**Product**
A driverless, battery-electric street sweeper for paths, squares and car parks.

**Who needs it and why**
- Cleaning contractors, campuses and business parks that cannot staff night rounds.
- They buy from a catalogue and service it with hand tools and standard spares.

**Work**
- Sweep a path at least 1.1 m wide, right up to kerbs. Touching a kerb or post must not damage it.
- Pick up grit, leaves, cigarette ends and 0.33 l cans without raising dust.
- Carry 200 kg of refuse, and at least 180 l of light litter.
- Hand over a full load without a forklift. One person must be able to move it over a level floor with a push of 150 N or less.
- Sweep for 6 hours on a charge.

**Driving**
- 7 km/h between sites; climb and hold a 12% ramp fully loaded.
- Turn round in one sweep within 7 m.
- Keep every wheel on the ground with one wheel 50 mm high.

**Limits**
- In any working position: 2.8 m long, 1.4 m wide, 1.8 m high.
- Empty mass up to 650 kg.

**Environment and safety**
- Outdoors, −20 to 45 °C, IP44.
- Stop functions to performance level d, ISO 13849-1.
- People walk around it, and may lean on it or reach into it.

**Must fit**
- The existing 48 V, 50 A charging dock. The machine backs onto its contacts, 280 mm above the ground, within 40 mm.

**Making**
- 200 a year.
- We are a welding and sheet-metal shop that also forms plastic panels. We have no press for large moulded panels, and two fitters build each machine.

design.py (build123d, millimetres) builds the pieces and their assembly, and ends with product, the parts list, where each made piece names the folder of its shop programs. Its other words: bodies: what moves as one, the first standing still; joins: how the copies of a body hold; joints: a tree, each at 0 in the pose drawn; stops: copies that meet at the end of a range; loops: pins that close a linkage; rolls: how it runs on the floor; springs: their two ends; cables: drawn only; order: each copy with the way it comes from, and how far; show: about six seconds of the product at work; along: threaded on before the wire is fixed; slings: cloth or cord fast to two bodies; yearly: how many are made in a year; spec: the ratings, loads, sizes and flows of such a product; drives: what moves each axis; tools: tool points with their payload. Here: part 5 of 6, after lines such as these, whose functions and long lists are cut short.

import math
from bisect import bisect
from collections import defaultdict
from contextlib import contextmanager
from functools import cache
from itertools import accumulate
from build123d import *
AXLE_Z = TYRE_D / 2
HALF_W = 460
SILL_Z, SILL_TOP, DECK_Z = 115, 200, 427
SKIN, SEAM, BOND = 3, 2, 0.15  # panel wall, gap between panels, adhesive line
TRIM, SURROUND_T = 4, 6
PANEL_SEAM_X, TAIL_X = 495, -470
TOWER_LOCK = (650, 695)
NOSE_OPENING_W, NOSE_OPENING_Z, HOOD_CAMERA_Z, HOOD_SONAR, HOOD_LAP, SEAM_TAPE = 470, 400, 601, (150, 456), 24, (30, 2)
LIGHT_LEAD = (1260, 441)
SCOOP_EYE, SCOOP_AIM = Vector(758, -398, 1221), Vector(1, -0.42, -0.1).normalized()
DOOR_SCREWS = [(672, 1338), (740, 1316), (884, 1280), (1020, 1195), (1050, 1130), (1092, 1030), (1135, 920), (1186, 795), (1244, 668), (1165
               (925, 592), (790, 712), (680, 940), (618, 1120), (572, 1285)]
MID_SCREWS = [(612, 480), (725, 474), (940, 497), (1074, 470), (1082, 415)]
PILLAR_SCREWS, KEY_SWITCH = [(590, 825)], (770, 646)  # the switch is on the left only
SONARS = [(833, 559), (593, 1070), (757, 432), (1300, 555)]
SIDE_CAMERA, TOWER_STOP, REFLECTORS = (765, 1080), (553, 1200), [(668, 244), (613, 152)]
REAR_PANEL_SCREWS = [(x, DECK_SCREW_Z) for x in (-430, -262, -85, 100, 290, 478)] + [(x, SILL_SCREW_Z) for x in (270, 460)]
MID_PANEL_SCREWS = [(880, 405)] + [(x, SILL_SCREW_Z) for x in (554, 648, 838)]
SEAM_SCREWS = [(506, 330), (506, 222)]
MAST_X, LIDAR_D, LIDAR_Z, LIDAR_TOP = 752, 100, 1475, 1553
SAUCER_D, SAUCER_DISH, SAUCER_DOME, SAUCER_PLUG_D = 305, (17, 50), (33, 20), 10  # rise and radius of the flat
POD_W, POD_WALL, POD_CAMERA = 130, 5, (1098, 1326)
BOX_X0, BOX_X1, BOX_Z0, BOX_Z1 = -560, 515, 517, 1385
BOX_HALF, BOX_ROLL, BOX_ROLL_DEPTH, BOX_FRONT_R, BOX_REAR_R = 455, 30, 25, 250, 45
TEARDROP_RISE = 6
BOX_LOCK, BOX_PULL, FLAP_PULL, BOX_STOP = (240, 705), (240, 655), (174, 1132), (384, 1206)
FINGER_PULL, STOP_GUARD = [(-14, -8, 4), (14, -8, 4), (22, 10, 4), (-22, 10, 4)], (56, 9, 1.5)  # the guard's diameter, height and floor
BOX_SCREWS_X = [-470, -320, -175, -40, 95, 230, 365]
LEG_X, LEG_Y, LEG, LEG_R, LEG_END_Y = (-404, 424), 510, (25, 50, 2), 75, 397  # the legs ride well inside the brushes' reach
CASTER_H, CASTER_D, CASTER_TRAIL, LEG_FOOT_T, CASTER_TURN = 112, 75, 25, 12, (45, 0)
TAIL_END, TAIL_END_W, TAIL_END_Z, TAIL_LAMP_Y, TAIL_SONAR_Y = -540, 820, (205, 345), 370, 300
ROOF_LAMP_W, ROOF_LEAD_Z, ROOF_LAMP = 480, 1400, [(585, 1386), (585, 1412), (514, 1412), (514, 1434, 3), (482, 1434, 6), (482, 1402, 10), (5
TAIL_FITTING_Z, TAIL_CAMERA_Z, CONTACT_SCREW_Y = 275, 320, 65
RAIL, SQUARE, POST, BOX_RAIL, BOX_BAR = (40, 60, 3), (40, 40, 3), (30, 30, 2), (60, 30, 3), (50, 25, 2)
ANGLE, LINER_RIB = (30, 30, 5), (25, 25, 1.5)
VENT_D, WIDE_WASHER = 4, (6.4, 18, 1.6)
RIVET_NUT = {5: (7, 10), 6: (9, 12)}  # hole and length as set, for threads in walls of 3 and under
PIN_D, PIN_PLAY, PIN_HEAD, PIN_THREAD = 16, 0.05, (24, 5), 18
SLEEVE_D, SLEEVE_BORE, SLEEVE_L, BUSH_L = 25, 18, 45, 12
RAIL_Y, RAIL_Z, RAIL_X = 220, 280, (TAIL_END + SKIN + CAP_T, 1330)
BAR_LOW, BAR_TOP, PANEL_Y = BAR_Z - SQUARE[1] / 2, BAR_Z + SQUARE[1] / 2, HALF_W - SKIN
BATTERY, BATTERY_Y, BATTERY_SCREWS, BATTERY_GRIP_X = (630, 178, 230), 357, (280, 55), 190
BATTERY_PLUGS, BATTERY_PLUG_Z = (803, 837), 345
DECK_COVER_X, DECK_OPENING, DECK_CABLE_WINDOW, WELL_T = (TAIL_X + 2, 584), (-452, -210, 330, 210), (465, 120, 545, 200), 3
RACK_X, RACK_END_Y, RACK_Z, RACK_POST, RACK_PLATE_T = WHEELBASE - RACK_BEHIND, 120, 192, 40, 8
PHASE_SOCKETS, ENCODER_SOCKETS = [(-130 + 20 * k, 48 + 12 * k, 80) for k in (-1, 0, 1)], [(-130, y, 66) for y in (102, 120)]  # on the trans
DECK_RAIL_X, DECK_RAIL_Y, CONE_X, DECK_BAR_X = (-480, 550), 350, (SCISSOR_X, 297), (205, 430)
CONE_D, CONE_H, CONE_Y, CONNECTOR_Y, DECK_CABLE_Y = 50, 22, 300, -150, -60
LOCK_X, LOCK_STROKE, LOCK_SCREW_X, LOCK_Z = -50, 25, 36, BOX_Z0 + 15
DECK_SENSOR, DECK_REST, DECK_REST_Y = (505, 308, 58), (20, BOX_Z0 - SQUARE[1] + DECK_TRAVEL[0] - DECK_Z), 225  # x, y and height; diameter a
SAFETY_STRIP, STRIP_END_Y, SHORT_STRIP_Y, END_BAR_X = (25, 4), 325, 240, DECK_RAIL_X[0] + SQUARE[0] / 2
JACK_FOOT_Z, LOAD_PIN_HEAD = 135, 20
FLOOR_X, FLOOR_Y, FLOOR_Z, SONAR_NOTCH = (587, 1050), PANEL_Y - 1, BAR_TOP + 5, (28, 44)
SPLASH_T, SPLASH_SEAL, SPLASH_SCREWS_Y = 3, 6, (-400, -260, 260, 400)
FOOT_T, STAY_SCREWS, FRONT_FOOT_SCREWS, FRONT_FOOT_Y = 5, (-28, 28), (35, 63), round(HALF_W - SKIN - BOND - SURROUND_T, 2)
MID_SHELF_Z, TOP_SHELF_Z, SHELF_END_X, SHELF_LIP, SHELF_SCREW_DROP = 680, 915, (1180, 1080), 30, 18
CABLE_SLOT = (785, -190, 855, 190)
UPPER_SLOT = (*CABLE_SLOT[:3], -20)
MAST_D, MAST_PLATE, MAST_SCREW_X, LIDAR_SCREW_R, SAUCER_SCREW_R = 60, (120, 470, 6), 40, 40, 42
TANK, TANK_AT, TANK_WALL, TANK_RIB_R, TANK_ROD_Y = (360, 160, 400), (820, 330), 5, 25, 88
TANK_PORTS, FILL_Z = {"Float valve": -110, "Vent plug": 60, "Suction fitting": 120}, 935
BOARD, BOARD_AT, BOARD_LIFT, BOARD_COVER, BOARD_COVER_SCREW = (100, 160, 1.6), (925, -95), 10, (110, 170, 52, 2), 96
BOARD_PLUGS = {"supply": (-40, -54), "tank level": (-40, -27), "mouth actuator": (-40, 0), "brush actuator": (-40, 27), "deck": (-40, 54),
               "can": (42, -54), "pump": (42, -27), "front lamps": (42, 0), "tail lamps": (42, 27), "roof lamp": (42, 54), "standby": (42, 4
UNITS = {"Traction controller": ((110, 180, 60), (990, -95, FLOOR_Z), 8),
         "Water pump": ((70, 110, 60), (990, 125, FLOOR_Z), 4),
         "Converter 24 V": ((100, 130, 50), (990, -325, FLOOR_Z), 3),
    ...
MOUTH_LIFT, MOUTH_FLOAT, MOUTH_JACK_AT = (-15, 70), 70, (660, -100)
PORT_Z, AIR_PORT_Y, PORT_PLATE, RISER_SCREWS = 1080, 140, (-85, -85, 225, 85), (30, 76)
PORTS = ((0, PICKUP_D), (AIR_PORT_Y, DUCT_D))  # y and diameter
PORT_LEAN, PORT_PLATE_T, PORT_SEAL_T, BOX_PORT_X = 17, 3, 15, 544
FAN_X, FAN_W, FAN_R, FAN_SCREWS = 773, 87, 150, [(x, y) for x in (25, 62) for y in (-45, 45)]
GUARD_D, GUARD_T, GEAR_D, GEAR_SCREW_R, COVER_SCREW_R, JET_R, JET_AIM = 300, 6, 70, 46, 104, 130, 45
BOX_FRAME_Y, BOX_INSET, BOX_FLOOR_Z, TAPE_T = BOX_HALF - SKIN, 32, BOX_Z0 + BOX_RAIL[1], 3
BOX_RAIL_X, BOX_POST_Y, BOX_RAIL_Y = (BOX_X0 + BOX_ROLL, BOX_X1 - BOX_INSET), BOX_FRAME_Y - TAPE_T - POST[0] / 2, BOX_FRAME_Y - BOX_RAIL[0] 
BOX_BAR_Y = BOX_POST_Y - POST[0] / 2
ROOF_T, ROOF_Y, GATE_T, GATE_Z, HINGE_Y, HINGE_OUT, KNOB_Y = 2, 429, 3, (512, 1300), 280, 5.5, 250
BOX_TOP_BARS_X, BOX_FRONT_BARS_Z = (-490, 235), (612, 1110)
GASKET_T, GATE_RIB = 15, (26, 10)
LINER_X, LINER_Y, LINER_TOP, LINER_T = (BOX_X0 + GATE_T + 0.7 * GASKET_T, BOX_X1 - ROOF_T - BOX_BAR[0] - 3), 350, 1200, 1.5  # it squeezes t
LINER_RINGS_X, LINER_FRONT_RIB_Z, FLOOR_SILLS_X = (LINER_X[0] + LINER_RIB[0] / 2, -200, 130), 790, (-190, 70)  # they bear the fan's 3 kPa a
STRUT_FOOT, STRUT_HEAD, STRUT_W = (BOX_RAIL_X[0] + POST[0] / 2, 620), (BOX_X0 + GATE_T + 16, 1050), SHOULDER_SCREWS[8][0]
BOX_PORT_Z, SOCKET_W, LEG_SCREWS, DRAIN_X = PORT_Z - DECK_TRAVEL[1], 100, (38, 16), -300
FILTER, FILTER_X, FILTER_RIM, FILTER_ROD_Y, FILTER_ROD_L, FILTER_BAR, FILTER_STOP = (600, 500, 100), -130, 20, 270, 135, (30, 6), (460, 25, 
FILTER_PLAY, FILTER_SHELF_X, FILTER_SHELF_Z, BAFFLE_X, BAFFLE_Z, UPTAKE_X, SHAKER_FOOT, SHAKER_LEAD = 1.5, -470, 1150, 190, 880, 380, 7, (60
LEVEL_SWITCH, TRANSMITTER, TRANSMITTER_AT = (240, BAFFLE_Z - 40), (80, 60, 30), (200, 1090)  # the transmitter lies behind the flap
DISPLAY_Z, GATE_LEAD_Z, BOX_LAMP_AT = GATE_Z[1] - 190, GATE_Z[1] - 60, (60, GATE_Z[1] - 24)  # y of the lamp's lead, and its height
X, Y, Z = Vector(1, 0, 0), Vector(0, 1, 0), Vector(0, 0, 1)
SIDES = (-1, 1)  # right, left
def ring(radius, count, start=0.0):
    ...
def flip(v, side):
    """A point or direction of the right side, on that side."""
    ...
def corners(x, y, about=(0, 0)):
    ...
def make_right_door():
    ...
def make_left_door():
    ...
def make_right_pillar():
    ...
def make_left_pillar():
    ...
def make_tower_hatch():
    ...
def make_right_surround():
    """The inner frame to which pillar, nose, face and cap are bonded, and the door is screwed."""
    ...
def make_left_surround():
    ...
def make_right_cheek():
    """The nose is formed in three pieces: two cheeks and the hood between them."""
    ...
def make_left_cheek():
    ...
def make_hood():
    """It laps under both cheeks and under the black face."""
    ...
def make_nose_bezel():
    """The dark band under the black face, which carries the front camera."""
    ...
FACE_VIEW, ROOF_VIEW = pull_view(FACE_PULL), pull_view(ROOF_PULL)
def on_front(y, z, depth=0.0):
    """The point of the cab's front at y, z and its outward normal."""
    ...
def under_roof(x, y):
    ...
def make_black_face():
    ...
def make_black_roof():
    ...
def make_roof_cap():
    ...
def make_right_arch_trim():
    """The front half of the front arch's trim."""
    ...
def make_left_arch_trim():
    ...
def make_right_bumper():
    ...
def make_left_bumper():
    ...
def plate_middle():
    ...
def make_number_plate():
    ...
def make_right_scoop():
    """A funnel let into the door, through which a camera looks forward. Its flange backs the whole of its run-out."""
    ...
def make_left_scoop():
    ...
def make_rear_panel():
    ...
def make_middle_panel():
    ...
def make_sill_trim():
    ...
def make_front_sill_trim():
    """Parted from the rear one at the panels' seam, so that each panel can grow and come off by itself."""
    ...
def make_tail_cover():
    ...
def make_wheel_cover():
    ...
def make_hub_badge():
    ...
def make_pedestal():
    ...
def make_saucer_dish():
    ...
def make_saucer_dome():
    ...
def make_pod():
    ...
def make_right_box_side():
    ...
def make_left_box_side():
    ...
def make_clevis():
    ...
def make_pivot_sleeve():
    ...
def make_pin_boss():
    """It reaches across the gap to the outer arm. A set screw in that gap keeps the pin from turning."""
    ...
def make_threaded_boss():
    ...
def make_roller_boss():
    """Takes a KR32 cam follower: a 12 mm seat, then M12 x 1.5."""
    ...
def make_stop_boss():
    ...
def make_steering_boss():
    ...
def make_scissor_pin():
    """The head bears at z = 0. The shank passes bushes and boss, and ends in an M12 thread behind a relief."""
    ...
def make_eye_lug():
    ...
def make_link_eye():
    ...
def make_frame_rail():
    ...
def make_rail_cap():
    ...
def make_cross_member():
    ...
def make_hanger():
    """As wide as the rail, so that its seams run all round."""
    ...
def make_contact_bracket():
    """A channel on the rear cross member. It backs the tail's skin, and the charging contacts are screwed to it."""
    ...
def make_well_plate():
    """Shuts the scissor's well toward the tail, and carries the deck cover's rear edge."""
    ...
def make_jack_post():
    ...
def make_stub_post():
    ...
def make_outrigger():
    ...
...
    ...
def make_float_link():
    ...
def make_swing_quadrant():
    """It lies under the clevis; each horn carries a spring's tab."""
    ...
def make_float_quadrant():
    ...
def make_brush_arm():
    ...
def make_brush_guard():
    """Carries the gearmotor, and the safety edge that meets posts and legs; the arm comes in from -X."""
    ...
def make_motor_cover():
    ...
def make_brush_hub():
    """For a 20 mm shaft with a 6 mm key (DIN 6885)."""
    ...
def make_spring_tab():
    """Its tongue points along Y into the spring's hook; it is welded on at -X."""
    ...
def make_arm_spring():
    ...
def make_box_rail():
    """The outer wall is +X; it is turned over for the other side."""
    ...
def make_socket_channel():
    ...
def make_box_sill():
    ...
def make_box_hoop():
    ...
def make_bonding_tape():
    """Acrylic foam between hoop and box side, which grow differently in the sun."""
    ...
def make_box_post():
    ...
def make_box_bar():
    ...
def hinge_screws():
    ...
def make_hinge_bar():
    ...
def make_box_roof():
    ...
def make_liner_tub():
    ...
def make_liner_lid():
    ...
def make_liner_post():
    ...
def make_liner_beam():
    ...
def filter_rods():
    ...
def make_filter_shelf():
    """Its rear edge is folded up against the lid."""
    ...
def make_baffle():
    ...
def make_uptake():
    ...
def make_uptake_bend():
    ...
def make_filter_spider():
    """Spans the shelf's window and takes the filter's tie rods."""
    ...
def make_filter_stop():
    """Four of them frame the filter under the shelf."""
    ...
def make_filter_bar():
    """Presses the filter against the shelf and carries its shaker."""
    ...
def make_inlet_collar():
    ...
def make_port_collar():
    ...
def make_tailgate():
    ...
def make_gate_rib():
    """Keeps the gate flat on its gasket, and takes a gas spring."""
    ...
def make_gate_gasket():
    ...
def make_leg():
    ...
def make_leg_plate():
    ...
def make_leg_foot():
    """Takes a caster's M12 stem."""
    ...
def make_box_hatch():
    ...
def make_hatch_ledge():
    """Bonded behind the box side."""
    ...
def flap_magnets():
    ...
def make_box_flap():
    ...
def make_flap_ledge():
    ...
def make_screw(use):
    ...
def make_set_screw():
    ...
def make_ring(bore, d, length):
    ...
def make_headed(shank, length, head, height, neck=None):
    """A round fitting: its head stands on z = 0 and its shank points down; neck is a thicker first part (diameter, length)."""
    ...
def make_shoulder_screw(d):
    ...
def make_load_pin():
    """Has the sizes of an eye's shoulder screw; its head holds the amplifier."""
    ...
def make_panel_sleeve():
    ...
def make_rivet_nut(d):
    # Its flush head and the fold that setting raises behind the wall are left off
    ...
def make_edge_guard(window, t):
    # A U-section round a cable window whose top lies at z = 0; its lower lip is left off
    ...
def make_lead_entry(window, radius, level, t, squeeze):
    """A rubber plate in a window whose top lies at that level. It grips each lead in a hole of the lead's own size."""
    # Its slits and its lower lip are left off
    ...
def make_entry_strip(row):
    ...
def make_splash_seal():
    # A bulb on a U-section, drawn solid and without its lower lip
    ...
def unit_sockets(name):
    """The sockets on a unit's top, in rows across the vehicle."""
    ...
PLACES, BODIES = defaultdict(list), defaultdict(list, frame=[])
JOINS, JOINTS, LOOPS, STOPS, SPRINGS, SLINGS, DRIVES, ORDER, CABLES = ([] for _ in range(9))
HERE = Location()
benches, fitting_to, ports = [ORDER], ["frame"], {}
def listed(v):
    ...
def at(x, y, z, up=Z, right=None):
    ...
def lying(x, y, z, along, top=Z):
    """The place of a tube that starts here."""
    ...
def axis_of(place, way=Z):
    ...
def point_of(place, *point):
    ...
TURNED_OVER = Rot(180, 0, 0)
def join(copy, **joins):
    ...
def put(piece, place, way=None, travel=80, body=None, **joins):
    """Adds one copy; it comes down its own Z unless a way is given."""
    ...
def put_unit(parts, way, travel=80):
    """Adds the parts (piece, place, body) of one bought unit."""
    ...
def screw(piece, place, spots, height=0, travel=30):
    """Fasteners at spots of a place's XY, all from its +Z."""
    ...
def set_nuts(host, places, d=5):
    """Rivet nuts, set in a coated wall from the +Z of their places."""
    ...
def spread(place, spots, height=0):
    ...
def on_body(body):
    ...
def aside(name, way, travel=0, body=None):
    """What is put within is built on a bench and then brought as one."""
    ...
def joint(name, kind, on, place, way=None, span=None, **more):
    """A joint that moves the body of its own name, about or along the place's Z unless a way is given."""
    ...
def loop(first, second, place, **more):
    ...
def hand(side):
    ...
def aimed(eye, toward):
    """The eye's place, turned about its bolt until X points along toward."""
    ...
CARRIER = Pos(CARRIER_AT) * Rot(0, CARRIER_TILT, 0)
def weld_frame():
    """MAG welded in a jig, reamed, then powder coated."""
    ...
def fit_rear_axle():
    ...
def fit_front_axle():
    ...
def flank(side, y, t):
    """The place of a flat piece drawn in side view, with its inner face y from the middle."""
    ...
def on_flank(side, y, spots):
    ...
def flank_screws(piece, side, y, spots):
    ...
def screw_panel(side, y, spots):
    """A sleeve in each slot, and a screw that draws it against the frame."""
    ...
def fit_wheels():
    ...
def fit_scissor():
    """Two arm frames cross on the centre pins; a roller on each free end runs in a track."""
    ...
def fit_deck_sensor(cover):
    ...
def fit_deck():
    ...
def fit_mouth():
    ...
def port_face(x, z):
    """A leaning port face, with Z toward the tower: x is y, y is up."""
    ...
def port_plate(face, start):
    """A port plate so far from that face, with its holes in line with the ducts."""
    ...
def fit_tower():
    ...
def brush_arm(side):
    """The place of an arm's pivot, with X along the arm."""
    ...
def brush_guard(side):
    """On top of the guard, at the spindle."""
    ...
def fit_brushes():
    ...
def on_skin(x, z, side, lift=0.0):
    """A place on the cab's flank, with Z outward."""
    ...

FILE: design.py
def fit_skin():
    """Lower panels are screwed to the frame. The cab's shell is bonded to its two surrounds, which are screwed to four feet; the doors are screwed to them."""
    tail = at(TAIL_X, 0, 0, -X, -Y)
    back = tail * Pos(0, TAIL_FITTING_Z, TAIL_X - TAIL_END)
    cover, level = put("Tail cover", tail), back * Pos(0, RAIL_Z - TAIL_FITTING_Z, 0)
    screw("Dock buffer", level, [(side * RAIL_Y, 0) for side in SIDES])
    put("Charging contacts", level)
    screw("Locking strap screw", level, [(side * CONTACT_SCREW_Y, 0) for side in SIDES], 6)
    with aside("splash plate", [Z * 60, X * 450]):
        put("Splash seal", Pos(0, 0, BAR_TOP), glue=put("Splash plate", Pos(0, 0, BAR_TOP)))
    screw("Locking panel screw", HERE, splash_screws(), BAR_TOP + SPLASH_T)
    hood = put("Hood", HERE, X, 200)
    surrounds, cheeks = [], []
    for side in SIDES:
        name, out = hand(side).title(), side * Y
        put("Tail lamp", back * Pos(-side * TAIL_LAMP_Y, 0, 0), glue=cover)
        put("Sonar", back * Pos(-side * TAIL_SONAR_Y, 0, 0), glue=cover)
        with aside(f"{hand(side)} rear panel", out, 60):
            rear = put("Rear panel", flank(side, PANEL_Y, SKIN))
            strip = put("Seam strip", flank(side, PANEL_Y - SURROUND_T, SURROUND_T), -out, glue=rear)
            for place in on_flank(side, PANEL_Y, SEAM_SCREWS):
                put("Trim insert", place, travel=10, press=strip)
        screw_panel(side, HALF_W, REAR_PANEL_SCREWS)
        surround = put(f"{name} surround", HERE, out, 220)
        for place, to_door in zip(shell_screws(side), (X, X, Z, Z)):
            put("Hatch insert", place * Pos(0, 0, FOOT_T + SURROUND_T), travel=10, press=surround)
            put("Shell screw, thread lock", place * TURNED_OVER, [axis_of(place) * -20, to_door * 120])
        for spot in DOOR_SCREWS + MID_SCREWS + PILLAR_SCREWS:
            put("Trim insert", on_skin(*spot, side, -SKIN - BOND - 0.05), travel=10, press=surround)
        middle = put("Middle panel", flank(side, PANEL_Y, SKIN), out)
        screw_panel(side, HALF_W, MID_PANEL_SCREWS)
        flank_screws("Locking trim screw", side, HALF_W, MID_SCREWS + SEAM_SCREWS)
        put("Sill trim", flank(side, HALF_W, TRIM), out, glue=rear)
        trim = put("Front sill trim", flank(side, HALF_W, TRIM), out, glue=middle)
        put("Sonar", at(SONARS[2][0], side * HALF_W, SONARS[2][1], out), glue=middle)
        for piece, (x, z), y, under in (("Side reflector", REFLECTORS[0], HALF_W, middle), ("Sill reflector", REFLECTORS[1], HALF_W + TRIM, trim)):
            put(piece, at(x, side * y, z, out), glue=under)
        pillar = put(f"{name} pillar", HERE, out, glue=surround)
        for spot in SONARS[:2]:
            put("Sonar", on_skin(*spot, side, 0.1), glue=pillar)
        for spot in PILLAR_SCREWS:
            put("Locking trim screw", on_skin(*spot, side, 0.05), travel=20)
        button = on_skin(*TOWER_STOP, side, 0.1)
        put("Stop button", button)
        put("Ring nut", button * TURNED_OVER * Pos(0, 0, SKIN + BOND + SURROUND_T + 0.6), [axis_of(button) * -26, -X * 80])
        if side > 0:
            switch = on_skin(*KEY_SWITCH, side, 0.1)
            put("Key switch", switch)
            put("Ring nut", switch * TURNED_OVER * Pos(0, 0, SKIN + BOND + SURROUND_T + 0.15), [axis_of(switch) * -18, X * 130])
        cheek = put(f"{name} cheek", HERE, out, 240, glue=[surround, hood])
        put("Sonar", on_skin(*SONARS[3], side, 0.4), glue=cheek)
        for piece in ("arch trim", "bumper", "light strip"):
            put(f"{name} {piece}", HERE, out, glue=cheek)
        surrounds, cheeks = surrounds + [surround], cheeks + [cheek]
    point, normal = on_front(0, HOOD_CAMERA_Z, SKIN + BOND)
    bezel = put("Nose bezel", HERE, X, 200, glue=cheeks)
    put("Camera", at(*(point + normal * (2 * (SKIN + BOND) + 0.4)), normal), glue=bezel)
    for side in SIDES:
        point, normal = on_front(side * HOOD_SONAR[0], HOOD_SONAR[1], SKIN + BOND)
        put("Sonar", at(*(point + normal * 0.1), normal), glue=hood)
    put("Camera", back * Pos(0, TAIL_CAMERA_Z - TAIL_FITTING_Z, 0), glue=cover)
    with aside("roof cap", Z, 100):
        cap = put("Roof cap", HERE)
        tapes = [put("Roof seam tape", HERE, -Z, 20, glue=cap)]
    with aside("black face", axis_of(FACE_VIEW.location), 150):
        face = put("Black face", FACE_VIEW.location)
        tapes.append(put("Brow seam tape", HERE, -X, 20, glue=face))
    for piece in (cap, face):
        join(piece, glue=surrounds)
    roof = put("Black roof", ROOF_VIEW.location, Z, 380, glue=surrounds + tapes)
    put("Pedestal", Pos(MAST_X, 0, 0), travel=200, glue=roof)
    pod = put("Pod", HERE, axis_of(ROOF_VIEW.location), glue=roof)
    put("Stereo camera", at(POD_CAMERA[0] + 29, 0, POD_CAMERA[1], X, Y), glue=pod)
    dish = put("Saucer dish", Pos(MAST_X, 0, LIDAR_TOP + SAUCER_DISH[0]) * TURNED_OVER, Z)
    put("Antenna", Pos(MAST_X, 0, LIDAR_TOP + SKIN))
    screw("Cover screw", Pos(MAST_X, 0, LIDAR_TOP + SKIN), ring(SAUCER_SCREW_R, 3), 3)
    rim = Pos(MAST_X, 0, LIDAR_TOP + SAUCER_DISH[0])
    dome = put("Saucer dome", rim, glue=dish)
    for plug in screw("Blanking plug", rim, ring(SAUCER_SCREW_R, 3), SAUCER_DOME[0] - 0.2, 10):
        join(plug, press=dome)
    lock = on_skin(*TOWER_LOCK, -1, 0.06)
    put("Hatch insert", lock * Pos(0, 0, -SKIN - BOND - 0.09), press=surrounds[0])
    put("Tower hatch", HERE, -Y, body="tower hatch")
    put("Hatch lock", lock, body="hatch lock")
    joint("hatch lock", "screw", "frame", lock, span=(0, 2700), pitch=1, comes_out=True)
    joint("tower hatch", "slide", "frame", lock, span=(0, 30), loose=True, after={"hatch lock": 2700})
    for side in SIDES:
        name = hand(side).title()
        with aside(f"{hand(side)} door", side * Y, 200):
            door = put(f"{name} door", HERE)
            scoop = put(f"{name} scoop", HERE, -side * Y, glue=door)
            put("Scoop camera", at(*flip(SCOOP_EYE, side), flip(SCOOP_AIM, side)), -flip(SCOOP_AIM, side), 25, glue=scoop)
            put("Camera", on_skin(*SIDE_CAMERA, side, 0.05), glue=door)
            if side < 0:
                put("Number plate", on_skin(*plate_middle(), side, 0.03), -Y, glue=door)
        for spot in DOOR_SCREWS:
            put("Locking trim screw", on_skin(*spot, side, 0.02), travel=20)


def weld_liner():
    """A stainless tub with three rings of tube against the fan's suction. The filter comes out through the tailgate."""
    (_, front), rib, under = LINER_X, LINER_RIB[0], at(FILTER_X, 0, FILTER_SHELF_Z, -Z, X)
    tub = put("Liner tub", HERE)
    with aside("filter shelf", X, 1000):
        shelf = put("Filter shelf", HERE)
        put("Filter spider", Pos(FILTER_X, 0, FILTER_SHELF_Z + LINER_T), weld=shelf)
        for k in range(4):
            put("Filter stop", under * Rot(0, 0, 90 * k) * at((FILTER[k % 2] + FILTER_PLAY) / 2, 0, FILTER_STOP[1] / 2, X, Y), -Z, weld=shelf)
        baffle = put("Baffle", at(BAFFLE_X, 0, 0, X, Y), -Z, weld=shelf)
        bend = put("Uptake bend", at(front - LINER_T, AIR_PORT_Y, BOX_PORT_Z, -X, -Z), -Z, weld=put("Uptake", at(UPTAKE_X, AIR_PORT_Y, FILTER_SHELF_Z, -Z, -X), weld=shelf))
    lid = put("Liner lid", HERE, X, weld=[tub, shelf, bend])
    join(tub, weld=[shelf, baffle])
    for x in LINER_RINGS_X:
        posts = [put("Liner post", at(x, side * (LINER_Y + rib / 2), BOX_FLOOR_Z, Z, side * X), side * Y, weld=tub) for side in SIDES]
        put("Liner beam", lying(x, -LINER_Y - rib, LINER_TOP + rib / 2, Y), Z, weld=[lid, *posts])
    put("Liner beam", lying(front + rib / 2, -LINER_Y - rib, LINER_FRONT_RIB_Z, Y), X, weld=lid)
    collars = [put(piece, at(BOX_PORT_X, y, BOX_PORT_Z, -X, -Z), X, weld=lid) for piece, (y, _) in zip(("Inlet collar", "Port collar"), PORTS)]
    put("Grommet", at(SHAKER_LEAD[0], LINER_Y, SHAKER_LEAD[1], Y), press=tub)
    put("Level switch", at(LEVEL_SWITCH[0], LINER_Y - LINER_T, LEVEL_SWITCH[1], -Y), [-Y * 40, -X * 820])
    put("Ring nut", at(LEVEL_SWITCH[0], LINER_Y, LEVEL_SWITCH[1], Y))
    screw("Filter rod, thread lock", under, filter_rods(), FILTER_ROD_L - 8, 20)
    put("Filter cartridge", under * TURNED_OVER, [-Z * 40, -X * 760])
    with aside("filter bar", [-Z * 40, -X * 500]):
        bar = under * Pos(0, 0, FILTER[2])
        put("Filter bar", bar)
        put("Shaker", bar * Pos(0, 0, FILTER_BAR[1]))
        screw("Locking panel screw", bar, [(0, side * LOCK_SCREW_X) for side in SIDES], FILTER_BAR[1] + SHAKER_FOOT)
    screw("Filter nut", under, filter_rods(), FILTER[2] + FILTER_BAR[1])
    return tub, collars


def strut_eyes(side):
    """A gas spring's lower and upper eye, with Z outward and X along it."""
    foot, head = (at(x, side * (BOX_BAR_Y - STRUT_W / 2), z, side * Y) for x, z in (STRUT_FOOT, STRUT_HEAD))
    return [aimed(eye, head.position - foot.position) for eye in (foot, head)]


def fit_gas_spring(side, post):
    (foot, head), name = strut_eyes(side), f"{hand(side)} gas spring"
    set_nuts(post, [foot * Pos(0, 0, STRUT_W / 2) * TURNED_OVER], 6)
    put_unit([("Gas spring rod", foot, name + " rod"), ("Gas spring tube", head, name)], -side * Y, 40)
    put("Strut screw, thread lock", foot * Pos(0, 0, -STRUT_W / 2) * TURNED_OVER, travel=40)
    joint(name + " rod", "hinge", "box", foot)
    joint(name, "slide", name + " rod", head, axis_of(head, X))
    loop("tailgate", name, head)


def fit_tailgate():
    """Open, it weighs 28 N m on its hinges; the gas springs give 71 and the hinges' friction 20. Shut, the springs lie past centre."""
    outside, inside, hinge_z = at(BOX_X0, 0, 0, -X, -Y), at(BOX_X0 + GATE_T, 0, 0, X, Y), GATE_Z[1]
    with aside("tailgate", -X, 60, "tailgate"):
        gate = put("Tailgate", at(BOX_X0, 0, 0, X, Y))
        set_nuts(gate, spread(outside, [(y, hinge_z - 20) for y in hinge_screws()]))
        for side in SIDES:
            put("Gate rib", flank(side, BOX_BAR_Y - STRUT_W - GATE_RIB[1], GATE_RIB[1]), X, glue=gate)
        put("Gate gasket", inside, glue=gate)
        for spot in ((0, GATE_LEAD_Z), BOX_LAMP_AT):
            put("Grommet", inside * Pos(*spot), press=gate)
        put("Rear display", outside * Pos(0, DISPLAY_Z, 0), glue=gate)
        put("Box lamp", outside * Pos(0, BOX_LAMP_AT[1], 0), glue=gate)
    for side in SIDES:
        place = at(BOX_X0 - HINGE_OUT, side * HINGE_Y, hinge_z, -Y, X)
        hinges = put_unit([("Fixed hinge leaf", place), ("Moving hinge leaf", place, "tailgate")], -X)
    for z, body, piece in ((hinge_z + 20, "box", "Locking strap screw"), (hinge_z - 20, "tailgate", "Locking panel screw")):
        with on_body(body):
            screw(piece, outside, [(y, z) for y in hinge_screws()], 3)
    for side in SIDES:
        knob, place = f"{hand(side)} gate knob", outside * Pos(-side * KNOB_Y, LOCK_Z - 1, 0)
        put("Strut screw, thread lock", strut_eyes(side)[1] * Pos(0, 0, STRUT_W / 2), travel=40, body="tailgate")
        put("Gate knob", place, body=knob)
        joint(knob, "screw", "box", place, span=(0, 4680), pitch=1.75, comes_out=True)
    joint("tailgate", "hinge", "box", at(BOX_X0 - HINGE_OUT, 0, hinge_z, Y), span=(0, 90), holds_by=hinges, after={f"{hand(side)} gate knob": 4680 for side in SIDES})


def fit_box():
    """A welded frame with a stainless liner, bonded skins and a tailgate, on four caster legs."""
    between, half, rear = BOX_FRAME_Y - BOX_RAIL[0], BOX_BAR_Y, BOX_X0 + GATE_T
    level, (x0, x1), (_, hinge_z) = BOX_Z0 + BOX_RAIL[1] / 2, BOX_RAIL_X, GATE_Z
    joint("box", "slide", "deck", Pos(0, 0, BOX_Z0), span=(0, 40), lifts_off=True)  # it lifts off while the locks are open; shut, they hold it
    with aside("box", [Z * 30, -X * 1200], body="box"):
        rails = {-1: put("Box rail", lying(x0, -BOX_RAIL_Y, level, X, -Z))}
        channels = [put("Socket channel", Pos(x, 0, BOX_Z0), Y, weld=rails[-1]) for x in CONE_X]
        sills = [put("Box sill", lying(x, -between, level, Y, -Z), Y, weld=rails[-1]) for x in (rear + SLEEVE_L + POST[0] / 2, *FLOOR_SILLS_X)]
        rails[1] = put("Box rail", lying(x0, BOX_RAIL_Y, level, X), Y, weld=channels + sills)
        posts, hoops = [], []
        for side, rail in rails.items():
            put("Threaded boss", at(rear + SLEEVE_L / 2, side * KNOB_Y, LOCK_Z - 1, -X), weld=sills[0])
            posts.append(put("Box post", at(x0 + POST[0] / 2, side * BOX_POST_Y, BOX_FLOOR_Z, Z, -side * X), weld=rail))
            hoops.append(put("Box hoop", at(x1 - POST[0] / 2, side * BOX_POST_Y, BOX_FLOOR_Z, Z, -X), weld=[rail, posts[-1]]))
        depth = ROOF_T + BOX_BAR[0] / 2
        bars = [put("Box bar", lying(x, -half, BOX_Z1 - depth, Y, X), Z, weld=hoops) for x in BOX_TOP_BARS_X]
        bars += [put("Box bar", lying(BOX_X1 - depth, -half, z, Y), X, weld=hoops) for z in BOX_FRONT_BARS_Z]
        bars.append(put("Hinge bar", lying(BOX_X0 + depth, -half, hinge_z + 20, Y), -X, weld=posts))
        set_nuts(bars[-1], [at(BOX_X0 + ROOF_T, y, hinge_z + 20, -X) for y in hinge_screws()])
        for side, post in zip(SIDES, posts):
            set_nuts(rails[side], on_flank(side, BOX_FRAME_Y, [(x, level) for x in BOX_SCREWS_X]))
            set_nuts(rails[side], [at(x, y, BOX_Z0, -Z) for leg_x in LEG_X for x, y in corners(*LEG_SCREWS, (leg_x, side * BOX_RAIL_Y))], 6)
            fit_gas_spring(side, post)
        put("Box roof", HERE, Z, 900, glue=bars)
        with aside("liner", -X, 1100):
            tub, collars = weld_liner()
        join(tub, glue=channels + sills)
        put("Box contacts", at(DECK_BAR_X[1], CONNECTOR_Y, BOX_FLOOR_Z, -Z, Y), glue=tub)
        put("Stop transmitter", at(TRANSMITTER_AT[0], -LINER_Y, TRANSMITTER_AT[1], -Y, X), glue=tub)
        put("Port plate", port_plate(port_face(BOX_PORT_X, BOX_PORT_Z), -PORT_PLATE_T), X, glue=collars)
        put("Drain valve", Pos(DRAIN_X, 0, BOX_FLOOR_Z + LINER_T), [Z * 30, -X * 300])
        put("Ring nut", at(DRAIN_X, 0, BOX_FLOOR_Z, -Z))
        fit_tailgate()
        for side, hoop in zip(SIDES, hoops):
            out = side * Y
            for x, turn in zip(LEG_X, CASTER_TURN):
                with aside(f"{hand(side)} {'rear' if x < 0 else 'front'} leg", -Z, 40):
                    leg = put("Leg", at(x, side * LEG_Y, CASTER_H + LEG_FOOT_T, Z, -out))
                    put("Leg foot", at(x, side * LEG_Y, CASTER_H, Z, -out), -Z, weld=leg)
                    put("Leg plate", Pos(x, side * BOX_RAIL_Y, BOX_Z0 - 5), weld=leg)
                    caster, top = f"{hand(side)} {'rear' if x < 0 else 'front'} caster", at(x, side * LEG_Y, CASTER_H, Z, out) * Rot(0, 0, -side * turn)
                    wheel = top * at(CASTER_TRAIL, 0, CASTER_D / 2 - CASTER_H, Y)
                    stem, fork, tread = put_unit([("Caster stem", top), ("Caster fork", top, caster), ("Caster wheel", wheel, caster + " wheel")], -Z, 25)
                    joint(caster, "hinge", "box", top, holds_by=[stem, fork])
                    joint(caster + " wheel", "hinge", caster, wheel, holds_by=[fork, tread])
                screw("Flange screw, thread lock", at(x, side * BOX_RAIL_Y, BOX_Z0 - 5, -Z, X), corners(*LEG_SCREWS))
            tape = put("Bonding tape", flank(side, BOX_FRAME_Y - TAPE_T, TAPE_T), out, glue=hoop)
            with aside(f"{hand(side)} box side", out, 120):
                skin = put(f"{hand(side).title()} box side", HERE)
                ledge = put("Hatch ledge", flank(side, BOX_FRAME_Y - SURROUND_T, SURROUND_T), -out, glue=skin)
                put("Hatch insert", at(BOX_LOCK[0], side * BOX_FRAME_Y, BOX_LOCK[1], out), press=ledge)
                put("Box hatch", flank(side, BOX_FRAME_Y, SKIN), out)
                flank_screws("Hatch lock", side, BOX_HALF, [BOX_LOCK])
                if side < 0:
                    y = BOX_FRAME_Y + TEARDROP_RISE
                    ledge = put("Flap ledge", flank(side, y - SKIN, SKIN), Y, glue=skin)
                    put("Box flap", flank(side, y, SKIN), out, magnet=[put("Flap magnet", at(x, SKIN - y, z, out), glue=ledge) for x, z in flap_magnets()])
                    put("Stop guard", at(BOX_STOP[0], -BOX_HALF, BOX_STOP[1], out))
                    put("Stop button", at(BOX_STOP[0], -BOX_HALF - STOP_GUARD[2], BOX_STOP[1], out))
                    put("Ring nut", at(BOX_STOP[0], -BOX_FRAME_Y, BOX_STOP[1], Y))
            join(skin, glue=tape)
            screw_panel(side, BOX_HALF, [(x, level) for x in BOX_SCREWS_X])


# ---------------------------------------------------------------- Harness
def cable(d, start, end, *vias, finish="black rubber"):
    """From one port (body, place with Z outward) to another. A via is a point, where None keeps the last value, or the name of the body that carries the next points."""
    radius, body = 3.3 * d, start[0]
    way = [(body, start[1].position), (body, point_of(start[1], 0, 0, radius + 2))]
    last = point_of(end[1], 0, 0, radius + 2)
    for via in vias:
        if isinstance(via, str):
            body = via
        else:
            way.append((body, Vector(*(old if new is None else new for old, new in zip(way[-1][1], via)))))
    way += [(end[0], last), (end[0], end[1].position)]
    straight = lambda a, b, c: (b - a).length < 0.5 or (b - a).normalized().dot((c - b).normalized()) > 0.9999
    way = [way[0], *(b for a, b, c in zip(way, way[1:], way[2:]) if not straight(a[1], b[1], c[1])), way[-1]]
    through = [[start[0], listed(start[1].position), listed(axis_of(start[1]))]]
    for (_, a), (body, b), (_, c) in zip(way, way[1:], way[2:]):
        into, out = (b - a).normalized(), (c - b).normalized()
        leg = radius * math.tan(math.radians(into.get_angle(out)) / 2)
        through += [[body, listed(b - into * leg), listed(into)], [body, listed(b + out * leg), listed(out)]]
    CABLES.append({"d": d, "finish": finish, "through": through + [[end[0], listed(end[1].position), listed(-axis_of(end[1]))]]})


def jumper(d, body, start, end):
    """A short straight lead."""
    way = listed((Vector(end) - Vector(start)).normalized())
    CABLES.append({"d": d, "finish": "black rubber", "through": [[body, listed(point), way] for point in (start, end)]})

def lay_harness():
    used, level = defaultdict(int), {FLOOR_Z: 585, MID_SHELF_Z: 830, TOP_SHELF_Z: 1030}

    def plug(name):
        """A unit's next free socket, or a plug of the board."""
        if name in BOARD_PLUGS:
            return "frame", Pos(*BOARD_AT, MID_SHELF_Z - 2 + BOARD_LIFT + BOARD[2]) * Pos(*BOARD_PLUGS[name])
        used[name] += 1
        return "frame", Pos(unit_sockets(name)[used[name] - 1] + Z * 4)

    def over(name, port):
        """Where a cable levels out above a socket."""
        z = level[UNITS[name][1][2] if name in UNITS else MID_SHELF_Z]
        return port[1].position.X, port[1].position.Y, max(z, port[1].position.Z + 55)

    def feed(d, name, end, *vias, **look):
        start = plug(name)
        cable(d, start, end, over(name, start), *vias, **look)

    def link(d, name, other, *vias, **look):
        end = plug(other)
        feed(d, name, end, *vias, over(other, end), **look)

    def lane(x, y, z):
        """Along to the cable slot, and through it to a height."""
        return (x, y, None), (None, None, z)

    def back(piece, k, depth, body="frame"):
        return body, PLACES[piece][k] * Pos(0, 0, -depth) * TURNED_OVER

    power, water, (floor, middle, top), under = {"finish": "#d4641c rubber"}, {"finish": "#3a6ea8 rubber"}, level.values(), 350
    # 48 V: plus and minus as single cores of 35 square millimetres, the motor's phases of 25
    for side in SIDES:
        for x in BATTERY_PLUGS:
            pole = at(x, side * (BATTERY_Y - BATTERY[1] / 2 - 4), BATTERY_PLUG_Z, -side * Y)
            feed(12, "Fuse box", ("frame", pole), *[(None, None, floor + 14)] * (side > 0), *lane(x, side * 160, BATTERY_PLUG_Z), **power)
    feed(11, "Fuse box", back("Charging contacts", 0, 0), *lane(820, -180, 241), (-460, None, None), (-502, -150, None), (None, -80, 244), (None, -58, RAIL_Z - 6), **power)
    for k in (0, 1):
        link(12, "Fuse box", "Service switch", (None, None, 659), **power)
    link(12, "Service switch", "Second contactor", (None, None, 675), (695, -295, None), (735, -230, floor), **power)
    link(12, "Service switch", "Main contactor", (None, None, 675), (835, -386, None), **power)
    link(12, "Second contactor", "Main contactor", (None, None, 625), (785, -300, None), (835, -348.75, None), **power)
    for k in (0, 1):
        link(12, "Main contactor", "Traction controller", (935 - 12 * k, -262 + 8 * k, None), **power)
    link(10, "Main contactor", "Converter 24 V", **power)
    link(14, "Main contactor", "Drive distributor", (None, None, floor + 30), (800, -200, None), (None, 101, None), (685, None, None), **power)
    link(7, "Service switch", "Converter 12 V", (None, None, 760), (660, -270, middle), **power)
    for k, (x, y, z) in enumerate(PHASE_SOCKETS):
        feed(11, "Traction controller", ("rear axle", Pos(x, y, AXLE_Z + z + 4)), *lane(797, 82 + 13 * k, under), (480, None, None), (280, y, 230), "rear axle", (0, y, 290), (x, y, 290), **power)
    for (x, y, z), d, name in zip(ENCODER_SOCKETS, (7, 5), ("Traction controller", "Safety relay")):
        feed(d, name, ("rear axle", Pos(x, y, AXLE_Z + z + 4)), *lane(815, y - 18, under - 14), (470, y, None), (280, None, 215), "rear axle", (0, None, 262), (x, None, None))
    # Drives with their own drivers: each lead holds the supply and the CAN pair
    link(9, "Converter 24 V", "Drive distributor", (930, -130, None), (780, 60, None))
    link(6, "Autonomy computer", "Drive distributor", *lane(815, 150, floor))
    feed(10, "Drive distributor", ("front beam", Pos(RACK_X, 0, RACK_Z + 152)), *lane(835, 10, 368), (RACK_X - 70, 30, 380), "front beam", **power)
    feed(14, "Drive distributor", ("frame", at(FAN_X + FAN_W + 129, AIR_PORT_Y, PORT_Z, X)), *lane(835, 125, 865), (1110, AIR_PORT_Y, None), (None, None, PORT_Z), **power)
    feed(9, "Drive distributor", ports["Deck actuator"], *lane(815, 122, 332), (580, None, None), (480, -60, 370), (220, None, None))
    feed(4, "Drive distributor", ("frame", PLACES["Load pin"][0] * Pos(0, 0, LOAD_PIN_HEAD)), (780, 60, None), *lane(795, -168, 355), (484, None, None), (None, None, JACK_FOOT_Z))
    for side in SIDES:
        arm, guard, carried = f"{hand(side)} brush arm", brush_guard(side), lambda place, *p: tuple(point_of(place, *p))
        round_cover = [carried(guard, -50, -side * 125, 46), carried(guard, JET_R - 30, -side * 75, 46)]
        for d, name, port, y, look, tail in ((8, "Drive distributor", guard * at(-42, 0, 36, -X), 0, {}, []), (8, "Water pump", guard * Pos(JET_R, 0, 16), 10, water, round_cover),
                                             (4, "Safety relay", guard * Rot(0, 0, -side * 112) * Pos(GUARD_D / 2 + 3, 0, 5), 18, {}, [])):
            feed(d, name, (arm, port), *lane(845, side * (62 + y), under + y), (950, side * (95 + y), None), (1290, None, None), "brush carrier", carried(CARRIER, 110, side * (125 + y), 165),
                 arm, carried(brush_arm(side), 60, -side * (10 + y), 66), *tail, **look)
    # The board's 24 V, and water
    link(7, "Converter 24 V", "supply", (930, -140, None), *lane(825, -145, middle))
    link(6, "Converter 12 V", "standby")
    link(6, "pump", "Water pump", *lane(840, 30, floor))
    suction = PLACES["Suction fitting"][0]
    feed(8, "Water pump", ("frame", suction * Pos(0, 0, 18)), (1030, 300, None), (None, None, 900), (suction.position.X, TANK_AT[1], None), **water)
    feed(4, "tank level", ("frame", suction * at(0, -16, 8, -Y)), (930, 20, None), (suction.position.X, 260, TANK[2] + FLOOR_Z + 8))
    cable(12, back("Fill coupling", 0, 26), ("frame", PLACES["Float valve"][0] * Pos(0, 0, 18)), (TANK_AT[0] + TANK_PORTS["Float valve"], None, None), **water)
    feed(5, "mouth actuator", ports["Mouth actuator"], *lane(795, -178, 320), (700, None, None), (MOUTH_JACK_AT[0], None, 298))
    feed(6, "brush actuator", ports["Brush actuator"], *lane(830, 50, under - 12), (1260, 90, None), (1400, 105, 350))
    # Deck and box
    contacts = PLACES["Deck contacts"][0]
    for d, name, end, (x, y, z), rise_x in ((7, "deck", contacts * at(8, -15, 8, -Y), (820, 135, 325), 488), (6, "Safety relay", contacts * at(-8, -15, 8, -Y), (800, 140, 340), 503)):
        feed(d, name, ("deck", end), *lane(x, y, z), (rise_x, 165, None), (None, None, DECK_Z + 24), "deck", (None, -90, 490), (None, end.position.Y, end.position.Z))  # it crosses the deck in a loose bight
    feed(4, "Safety relay", ("frame", PLACES["Deck sensor"][0] * at(0, -15, 12, -Y)), *lane(800, 150, 365), (532, 180, None), (None, None, DECK_Z + 12), (DECK_SENSOR[0], 240, None))
    width, ribbon_z = SAFETY_STRIP[0], BOX_Z0 - SQUARE[1] - SAFETY_STRIP[1] / 2
    feed(4, "Safety relay", ("deck", at(DECK_BAR_X[1] + width / 2, -90, ribbon_z, X)), *lane(810, 150, 375), (516, 165, None), (None, None, DECK_Z + 24), "deck", (None, -90, ribbon_z))
    for x in (END_BAR_X, *CONE_X, *DECK_BAR_X):
        for side in SIDES:
            jumper(3, "deck", (x, side * STRIP_END_Y, ribbon_z), (x, side * (DECK_RAIL_Y - width / 2), ribbon_z))
    for side, lock in zip(SIDES, PLACES["Lock case"]):
        cable(5, ("deck", contacts * at(side * 10, 15, 10, Y)), ("deck", lock * at(0, -70, LOCK_Z - BOX_Z0, -Y)), (380, -110, 510), (355, DECK_CABLE_Y + side * 2.6, BOX_Z0 - 20), (100, None, None),
              (LOCK_X, side * 180, LOCK_Z))
    pad_place, radio, shaker = PLACES["Box contacts"][0], PLACES["Stop transmitter"][0], PLACES["Shaker"][0] * at(52, 0, 32, X)
    (length, height, depth), display = TRANSMITTER, ("tailgate", at(BOX_X0, 0, GATE_LEAD_Z, X))
    for y, side, end, vias in ((-10, -1, ("box", radio * at(0, -height / 2, depth / 2, -Y)), [(300, None, 640), (TRANSMITTER_AT[0], -LINER_Y - depth / 2, 950)]),
                               (2, 1, back("Level switch", 0, 26, "box"), [(340, None, 640), (None, None, LEVEL_SWITCH[1]), (LEVEL_SWITCH[0], None, None)]),
                               (10, 1, display, [(380, None, 640), (None, None, GATE_LEAD_Z), (-380, 200, None), (-420, -120, None), (-500, 0, None)]),
                               (18, 1, ("box", shaker), [(360, None, 640), (None, None, SHAKER_LEAD[1]), (SHAKER_LEAD[0], None, None), (None, 0, None)])):
        cable(5, ("box", pad_place * at(y, 15, 7, Y)), end, (480, None, 580), (None, side * (BOX_BAR_Y - 13), None), (420, None, None), *vias)
    cable(5, ("box", radio * at(length / 2, 0, depth / 2, X)), back("Stop button", 2, 30, "box"), (BOX_STOP[0], -395, None))
    cable(4, display, ("tailgate", at(BOX_X0, *BOX_LAMP_AT, X)))
    # Lamps
    strips = [("frame", on_skin(*LIGHT_LEAD, side, BOND) * TURNED_OVER) for side in SIDES]
    feed(4, "front lamps", strips[0], (1000, -260, None), (1150, -330, 600))
    cable(4, *strips, (1240, -300, 470), (None, 300, None))
    lamps = [back("Tail lamp", k, 0) for k in (0, 1)]
    feed(4, "tail lamps", lamps[1], *lane(814, 184, 238), (-420, None, None), (-495, 340, None))
    cable(4, *lamps, (-500, -340, 238), (None, 340, None))
    feed(4, "roof lamp", ("frame", at(ROOF_LAMP[0][0], 0, ROOF_LEAD_Z, X)), *lane(840, -130, 1060), (915, -125, None), (None, None, 1330))
    # 12 V, data and the stop circuit
    link(8, "Converter 12 V", "Autonomy computer")
    for other, vias in (("can", []), ("Router", []), ("Safety relay", []), ("Traction controller", lane(840, -40, floor)), ("Sensor hub", lane(840, -60, top)), ("Speaker", lane(800, -170, 1055))):
        link(6, "Autonomy computer", other, *vias)
    link(6, "Safety relay", "Main contactor", *lane(800, -60, floor), (815, -260, None))
    for other, vias in (("Second contactor", lane(800, -75, floor)), ("Traction controller", lane(826, -25, floor)), ("Drive distributor", lane(800, 174, floor + 45)), ("Stop receiver", [])):
        link(6, "Safety relay", other, *vias)
    for k, side in enumerate(SIDES):
        feed(5, "Safety relay", back("Stop button", k, 30), (930, side * 170, 860), (None, side * 280, None), (680, side * 395, 1070), (560, None, None))
    feed(4, "Safety relay", back("Key switch", 0, 26), (1030, 200, 850), (None, 416, None), (KEY_SWITCH[0] - 20, None, None), (None, None, 700))
    feed(5, "Autonomy computer", back("Camera", 0, 22), (1215, 0, None), (None, None, 640))
    feed(5, "Sensor hub", ("frame", at(MAST_X - LIDAR_D / 2 + 5, 0, LIDAR_Z + 14, -X)), (900, -150, 1310), (MAST_X - 42, -80, None), (None, 0, None), (None, None, 1425), (MAST_X - 66, None, 1455))
    feed(4, "Router", ("frame", at(MAST_X - 35, 0, LIDAR_TOP + 18, -X)), (1130, 20, None), (1110, -20, 1100), (900, -100, 1300), (MAST_X - 40, -70, None), (None, -12, None), (None, None, 1425),
         (MAST_X - 74, -12, 1460), (MAST_X - 66, 0, 1495), (None, None, LIDAR_TOP + 18))
    under_pod, pull = under_roof(POD_CAMERA[0] - 45, 0), axis_of(ROOF_VIEW.location)
    feed(5, "Sensor hub", back("Stereo camera", 0, 24), tuple(under_pod - pull * 50), tuple(under_pod + pull * 50))
    for k, side in enumerate(SIDES):
        round_fan = [(1040, 20, 1150), (1020, 240, None)] if side > 0 else [(930, -260, 1060)]
        feed(4, "Sensor hub", ("frame", PLACES["Scoop camera"][k] * TURNED_OVER), *round_fan, (790, side * 320, 1170), (700, side * 330, 1210))
        feed(4, "Sensor hub", back("Camera", k + 2, 22), *round_fan, (820, side * 330, 1090))
        tail, skirt, low, high, nose = (back("Sonar", 5 * k + i, 18) for i in range(5))
        feed(4, "Sensor hub", high, *round_fan, (780, side * 330, 1040))
        cable(4, high, low, (700, side * 400, 1000), (780, side * 428, 880), (None, None, 740), (815, None, 690), (None, None, 640))
        cable(4, low, skirt, (790, side * 426, 500))
        cable(4, skirt, nose, (790, side * 428, 470), (900, side * 428, 620), (1100, side * 415, None))
        cable(4, nose, back("Sonar", 10 + k, 18), (1300, side * 250, 500))
    feed(4, "Autonomy computer", tail, *lane(822, 176, 235), (-420, None, None), (-485, 250, None))
    feed(4, "Autonomy computer", back("Camera", 1, 22), *lane(826, 184, 243), (-420, None, None), (-490, 150, 236), (None, 110, TAIL_CAMERA_Z), (-496, 40, None))
    cable(4, back("Sonar", 0, 18), tail, (-490, -250, 238), (None, 250, None))


weld_frame()
fit_rear_axle()
fit_front_axle()
deck_cover = fit_scissor()
fit_tower()
fit_deck_sensor(deck_cover)
fit_deck()
fit_mouth()
fit_brushes()
fit_skin()
fit_wheels()
fit_box()
lay_harness()


def copies(piece, part):
    return [place * part for place in PLACES[piece]]


if __name__ == "__main__":
    assembly = Compound(children=[
        *copies("Frame rail", make_frame_rail()),  # Frame rail
        *copies("Rail cap", make_rail_cap()),  # Rail cap
        *copies("Cross member", make_cross_member()),  # Cross member
        *copies("Hanger", make_hanger()),  # Hanger
        *copies("Contact bracket", make_contact_bracket()),  # Contact bracket
        *copies("Well plate", make_well_plate()),  # Well plate
        *copies("Stub post", make_stub_post()),  # Stub post
        *copies("Outrigger", make_outrigger()),  # Outrigger
        *copies("Floor bar", make_floor_bar()),  # Floor bar
        *copies("Bar cap", make_bar_cap()),  # Bar cap
        *copies("Damper bar", make_damper_bar()),  # Damper bar
        *copies("Bulkhead", make_bulkhead()),  # Bulkhead
        *copies("Battery tray", make_battery_tray()),  # Battery tray
        *copies("Deck cover", make_deck_cover()),  # Deck cover
        *copies("Tower floor", make_tower_floor()),  # Tower floor
        *copies("Splash plate", make_splash_plate()),  # Splash plate
        *copies("Riser collar", make_riser_collar()),  # Riser collar
        *copies("Rear post", make_rear_post()),  # Rear post
        *copies("Front post", make_front_post()),  # Front post
        *copies("Head bar", make_head_bar()),  # Head bar
        *copies("Middle shelf", make_middle_shelf()),  # Middle shelf
        *copies("Upper shelf", make_upper_shelf()),  # Upper shelf
        *copies("Shell stay", make_shell_stay()),  # Shell stay
        *copies("Stay foot", make_stay_foot()),  # Stay foot
        *copies("Front foot", make_front_foot()),  # Front foot
        *copies("Mast plate", make_mast_plate()),  # Mast plate
        *copies("Mast", make_mast()),  # Mast
        *copies("Lidar flange", make_lidar_flange()),  # Lidar flange
        *copies("Tank seat", make_tank_seat()),  # Tank seat
        *copies("Tank bar", make_tank_bar()),  # Tank bar
        *copies("Jack post", make_jack_post()),  # Jack post
        *copies("Back wall", make_back_wall()),  # Back wall
        *copies("Water tank", make_water_tank()),  # Water tank
        *copies("Actuator board", make_actuator_board()),  # Actuator board
        *copies("Board cover", make_board_cover()),  # Board cover
        *copies("Board gasket", make_board_gasket()),  # Board gasket
        *copies("Clevis", make_clevis()),  # Clevis
        *copies("Pivot sleeve", make_pivot_sleeve()),  # Pivot sleeve
        *copies("Pin boss", make_pin_boss()),  # Pin boss
        *copies("Eye lug", make_eye_lug()),  # Eye lug
        *copies("Link eye", make_link_eye()),  # Link eye
        *copies("Threaded boss", make_threaded_boss()),  # Threaded boss
        *copies("Roller boss", make_roller_boss()),  # Roller boss
        *copies("Stop boss", make_stop_boss()),  # Stop boss
        *copies("Steering boss", make_steering_boss()),  # Steering boss
        *copies("Scissor pin", make_scissor_pin()),  # Scissor pin
        *copies("Swing arm", make_swing_arm()),  # Swing arm
        *copies("Axle pad", make_axle_pad()),  # Axle pad
        *copies("Front beam", make_front_beam()),  # Front beam
        *copies("Front swing arm", make_front_swing_arm()),  # Front swing arm
        *copies("Cradle bar", make_cradle_bar()),  # Cradle bar
        *copies("Rocker pin", make_rocker_pin()),  # Rocker pin
        *copies("Rocker sleeve", make_rocker_sleeve()),  # Rocker sleeve
        *copies("Rocker stop", make_rocker_stop()),  # Rocker stop
        *copies("Damper lug", make_damper_lug()),  # Damper lug
        *copies("Rack post", make_rack_post()),  # Rack post
        *copies("Thrust pad", make_thrust_pad()),  # Thrust pad
        *copies("Right knuckle", make_right_knuckle()),  # Right knuckle
        *copies("Left knuckle", make_left_knuckle()),  # Left knuckle
        *copies("Rack plate", make_rack_plate()),  # Rack plate
        *copies("Skirt rail", make_skirt_rail()),  # Skirt rail
        *copies("Stub axle", make_stub_axle()),  # Stub axle
        *copies("Front hub", make_front_hub()),  # Front hub
        *copies("Bearing spacer", make_bearing_spacer()),  # Bearing spacer
        *copies("Rear spring", make_rear_spring()),  # Rear spring
        *copies("Front spring", make_front_spring()),  # Front spring
        *copies("Skirt strap", make_skirt_strap()),  # Skirt strap
        *copies("Guide skirt", make_guide_skirt()),  # Guide skirt
        *copies("Scissor arm", make_scissor_arm()),  # Scissor arm
        *copies("Inner tie", make_inner_tie()),  # Inner tie
        *copies("Outer tie", make_outer_tie()),  # Outer tie
        *copies("Roller track", make_roller_track()),  # Roller track
        *copies("Deck rail", make_deck_rail()),  # Deck rail
        *copies("Cone bar", make_cone_bar()),  # Cone bar
        *copies("Deck bar", make_deck_bar()),  # Deck bar
        *copies("Deck end bar", make_deck_end_bar()),  # Deck end bar
        *copies("Locating cone", make_locating_cone()),  # Locating cone
        *copies("Rub pad", make_rub_pad()),  # Rub pad
        *copies("Rail pad", make_rail_pad()),  # Rail pad
        *copies("Mouth hood", make_mouth_hood()),  # Mouth hood
        *copies("Mouth side", make_mouth_side()),  # Mouth side
        *copies("Mouth neck", make_mouth_neck()),  # Mouth neck
        *copies("Mouth lug", make_mouth_lug()),  # Mouth lug
        *copies("Mouth vane", make_mouth_vane()),  # Mouth vane
        *copies("Vane strap", make_vane_strap()),  # Vane strap
        *copies("Link lug", make_link_lug()),  # Link lug
        *copies("Mouth link", make_mouth_link()),  # Mouth link
        *copies("Flap strap", make_flap_strap()),  # Flap strap
        *copies("Riser", make_riser()),  # Riser
        *copies("Port tube", make_port_tube()),  # Port tube
        *copies("Riser flange", make_riser_flange()),  # Riser flange
        *copies("Air duct", make_air_duct()),  # Air duct
        *copies("Exhaust bend", make_exhaust_bend()),  # Exhaust bend
        *copies("Exhaust pipe", make_exhaust_pipe()),  # Exhaust pipe
        *copies("Mouth skid", make_mouth_skid()),  # Mouth skid
        *copies("Front flap", make_front_flap()),  # Front flap
        *copies("Rear flap", make_rear_flap()),  # Rear flap
        *copies("Port plate", make_port_plate()),  # Port plate
        *copies("Port seal", make_port_seal()),  # Port seal
        *copies("Carrier plate", make_carrier_plate()),  # Carrier plate
        *copies("Carrier beam", make_carrier_beam()),  # Carrier beam
        *copies("Carrier tie", make_carrier_tie()),  # Carrier tie
        *copies("Float link", make_float_link()),  # Float link
        *copies("Float quadrant", make_float_quadrant()),  # Float quadrant
        *copies("Swing quadrant", make_swing_quadrant()),  # Swing quadrant
        *copies("Brush arm", make_brush_arm()),  # Brush arm
        *copies("Brush guard", make_brush_guard()),  # Brush guard
        *copies("Motor cover", make_motor_cover()),  # Motor cover
        *copies("Brush hub", make_brush_hub()),  # Brush hub
        *copies("Spring tab", make_spring_tab()),  # Spring tab
        *copies("Arm spring", make_arm_spring()),  # Arm spring
        *copies("Right door", make_right_door()),  # Right door
        *copies("Left door", make_left_door()),  # Left door
        *copies("Right pillar", make_right_pillar()),  # Right pillar
        *copies("Left pillar", make_left_pillar()),  # Left pillar
        *copies("Tower hatch", make_tower_hatch()),  # Tower hatch
        *copies("Right surround", make_right_surround()),  # Right surround
        *copies("Left surround", make_left_surround()),  # Left surround
        *copies("Right cheek", make_right_cheek()),  # Right cheek
        *copies("Left cheek", make_left_cheek()),  # Left cheek
        *copies("Hood", make_hood()),  # Hood
        *copies("Nose bezel", make_nose_bezel()),  # Nose bezel
        *copies("Roof cap", make_roof_cap()),  # Roof cap
        *copies("Rear panel", make_rear_panel()),  # Rear panel
        *copies("Middle panel", make_middle_panel()),  # Middle panel
        *copies("Seam strip", make_seam_strip()),  # Seam strip
        *copies("Tail cover", make_tail_cover()),  # Tail cover
        *copies("Saucer dish", make_saucer_dish()),  # Saucer dish
        *copies("Saucer dome", make_saucer_dome()),  # Saucer dome
        *copies("Number plate", make_number_plate()),  # Number plate
        *copies("Black face", make_black_face()),  # Black face
        *copies("Black roof", make_black_roof()),  # Black roof
        *copies("Right arch trim", make_right_arch_trim()),  # Right arch trim
        *copies("Left arch trim", make_left_arch_trim()),  # Left arch trim
        *copies("Right bumper", make_right_bumper()),  # Right bumper
        *copies("Left bumper", make_left_bumper()),  # Left bumper
        *copies("Sill trim", make_sill_trim()),  # Sill trim
        *copies("Front sill trim", make_front_sill_trim()),  # Front sill trim
        *copies("Wheel cover", make_wheel_cover()),  # Wheel cover
        *copies("Hub badge", make_hub_badge()),  # Hub badge
        *copies("Right scoop", make_right_scoop()),  # Right scoop
        *copies("Left scoop", make_left_scoop()),  # Left scoop
        *copies("Pod", make_pod()),  # Pod
        *copies("Pedestal", make_pedestal()),  # Pedestal
        *copies("Box rail", make_box_rail()),  # Box rail
        *copies("Socket channel", make_socket_channel()),  # Socket channel
        *copies("Box sill", make_box_sill()),  # Box sill
        *copies("Box hoop", make_box_hoop()),  # Box hoop
        *copies("Box post", make_box_post()),  # Box post
        *copies("Box bar", make_box_bar()),  # Box bar
        *copies("Hinge bar", make_hinge_bar()),  # Hinge bar
        *copies("Leg", make_leg()),  # Leg
        *copies("Leg plate", make_leg_plate()),  # Leg plate
        *copies("Leg foot", make_leg_foot()),  # Leg foot
        *copies("Box flap", make_box_flap()),  # Box flap
        *copies("Box roof", make_box_roof()),  # Box roof
        *copies("Tailgate", make_tailgate()),  # Tailgate
        *copies("Gate rib", make_gate_rib()),  # Gate rib
        *copies("Liner tub", make_liner_tub()),  # Liner tub
        *copies("Liner lid", make_liner_lid()),  # Liner lid
        *copies("Liner post", make_liner_post()),  # Liner post
        *copies("Liner beam", make_liner_beam()),  # Liner beam
        *copies("Inlet collar", make_inlet_collar()),  # Inlet collar
        *copies("Port collar", make_port_collar()),  # Port collar
        *copies("Filter shelf", make_filter_shelf()),  # Filter shelf
        *copies("Baffle", make_baffle()),  # Baffle
        *copies("Uptake", make_uptake()),  # Uptake
        *copies("Uptake bend", make_uptake_bend()),  # Uptake bend
        *copies("Filter bar", make_filter_bar()),  # Filter bar
        *copies("Filter stop", make_filter_stop()),  # Filter stop
        *copies("Filter spider", make_filter_spider()),  # Filter spider
        *copies("Gate gasket", make_gate_gasket()),  # Gate gasket
        *copies("Bonding tape", make_bonding_tape()),  # Bonding tape
        *copies("Right box side", make_right_box_side()),  # Right box side
        *copies("Left box side", make_left_box_side()),  # Left box side
        *copies("Box hatch", make_box_hatch()),  # Box hatch
        *copies("Hatch ledge", make_hatch_ledge()),  # Hatch ledge
        *copies("Flap ledge", make_flap_ledge()),  # Flap ledge
        *copies("Locking plate screw", make_screw("Locking plate screw")),  # Locking plate screw
        *copies("Locking panel screw", make_screw("Locking panel screw")),  # Locking panel screw
        *copies("Locking strap screw", make_screw("Locking strap screw")),  # Locking strap screw
        *copies("Cover screw", make_screw("Cover screw")),  # Cover screw
        *copies("Board screw", make_screw("Board screw")),  # Board screw
        *copies("Locking trim screw", make_screw("Locking trim screw")),  # Locking trim screw
        *copies("Mounting screw, thread lock", make_screw("Mounting screw, thread lock")),  # Mounting screw, thread lock
        *copies("Flange screw, thread lock", make_screw("Flange screw, thread lock")),  # Flange screw, thread lock
        *copies("Brush screw, thread lock", make_screw("Brush screw, thread lock")),  # Brush screw, thread lock
        *copies("Skid screw, thread lock", make_screw("Skid screw, thread lock")),  # Skid screw, thread lock
        *copies("Shell screw, thread lock", make_screw("Shell screw, thread lock")),  # Shell screw, thread lock
        *copies("Wheel bolt, thread lock", make_screw("Wheel bolt, thread lock")),  # Wheel bolt, thread lock
        *copies("Wheel cover screw", make_screw("Wheel cover screw")),  # Wheel cover screw
        *copies("Set screw, thread lock", make_set_screw()),  # Set screw, thread lock
        *copies("Locking skin screw", make_screw("Locking skin screw")),  # Locking skin screw
        *copies("Strut screw, thread lock", make_shoulder_screw(8)),  # Strut screw, thread lock
        *copies("Eye bolt", make_shoulder_screw(10)),  # Eye bolt
        *copies("Load pin", make_load_pin()),  # Load pin
        *copies("Wheel pin, thread lock", make_shoulder_screw(10)),  # Wheel pin, thread lock
        *copies("Shoulder screw, thread lock", make_shoulder_screw(12)),  # Shoulder screw, thread lock
        *copies("Pivot pin", make_shoulder_screw(PIN_D)),  # Pivot pin
        *copies("Rivet nut M5", make_rivet_nut(5)),  # Rivet nut M5
        *copies("Rivet nut M6", make_rivet_nut(6)),  # Rivet nut M6
        *copies("Floor lead entry", make_lead_entry(CABLE_SLOT, 12, FLOOR_Z, FLOOR_Z - BAR_TOP, 1.2)),  # Floor lead entry
        *copies("Rear entry strip", make_entry_strip(0)),  # Rear entry strip
        *copies("Front entry strip", make_entry_strip(1)),  # Front entry strip
        *copies("Splash seal", make_splash_seal()),  # Splash seal
        *copies("Middle edge guard", make_edge_guard(CABLE_SLOT, 2)),  # Middle edge guard
        *copies("Upper edge guard", make_edge_guard(UPPER_SLOT, 2)),  # Upper edge guard
        *copies("Deck edge guard", make_edge_guard(DECK_CABLE_WINDOW, 2)),  # Deck edge guard
        *copies("Wide washer", make_ring(*WIDE_WASHER)),  # Wide washer
        *copies("Panel sleeve", make_panel_sleeve()),  # Panel sleeve
        *copies("Deck rest", make_headed(5, RIVET_NUT[5][1], *DECK_REST)),  # Deck rest
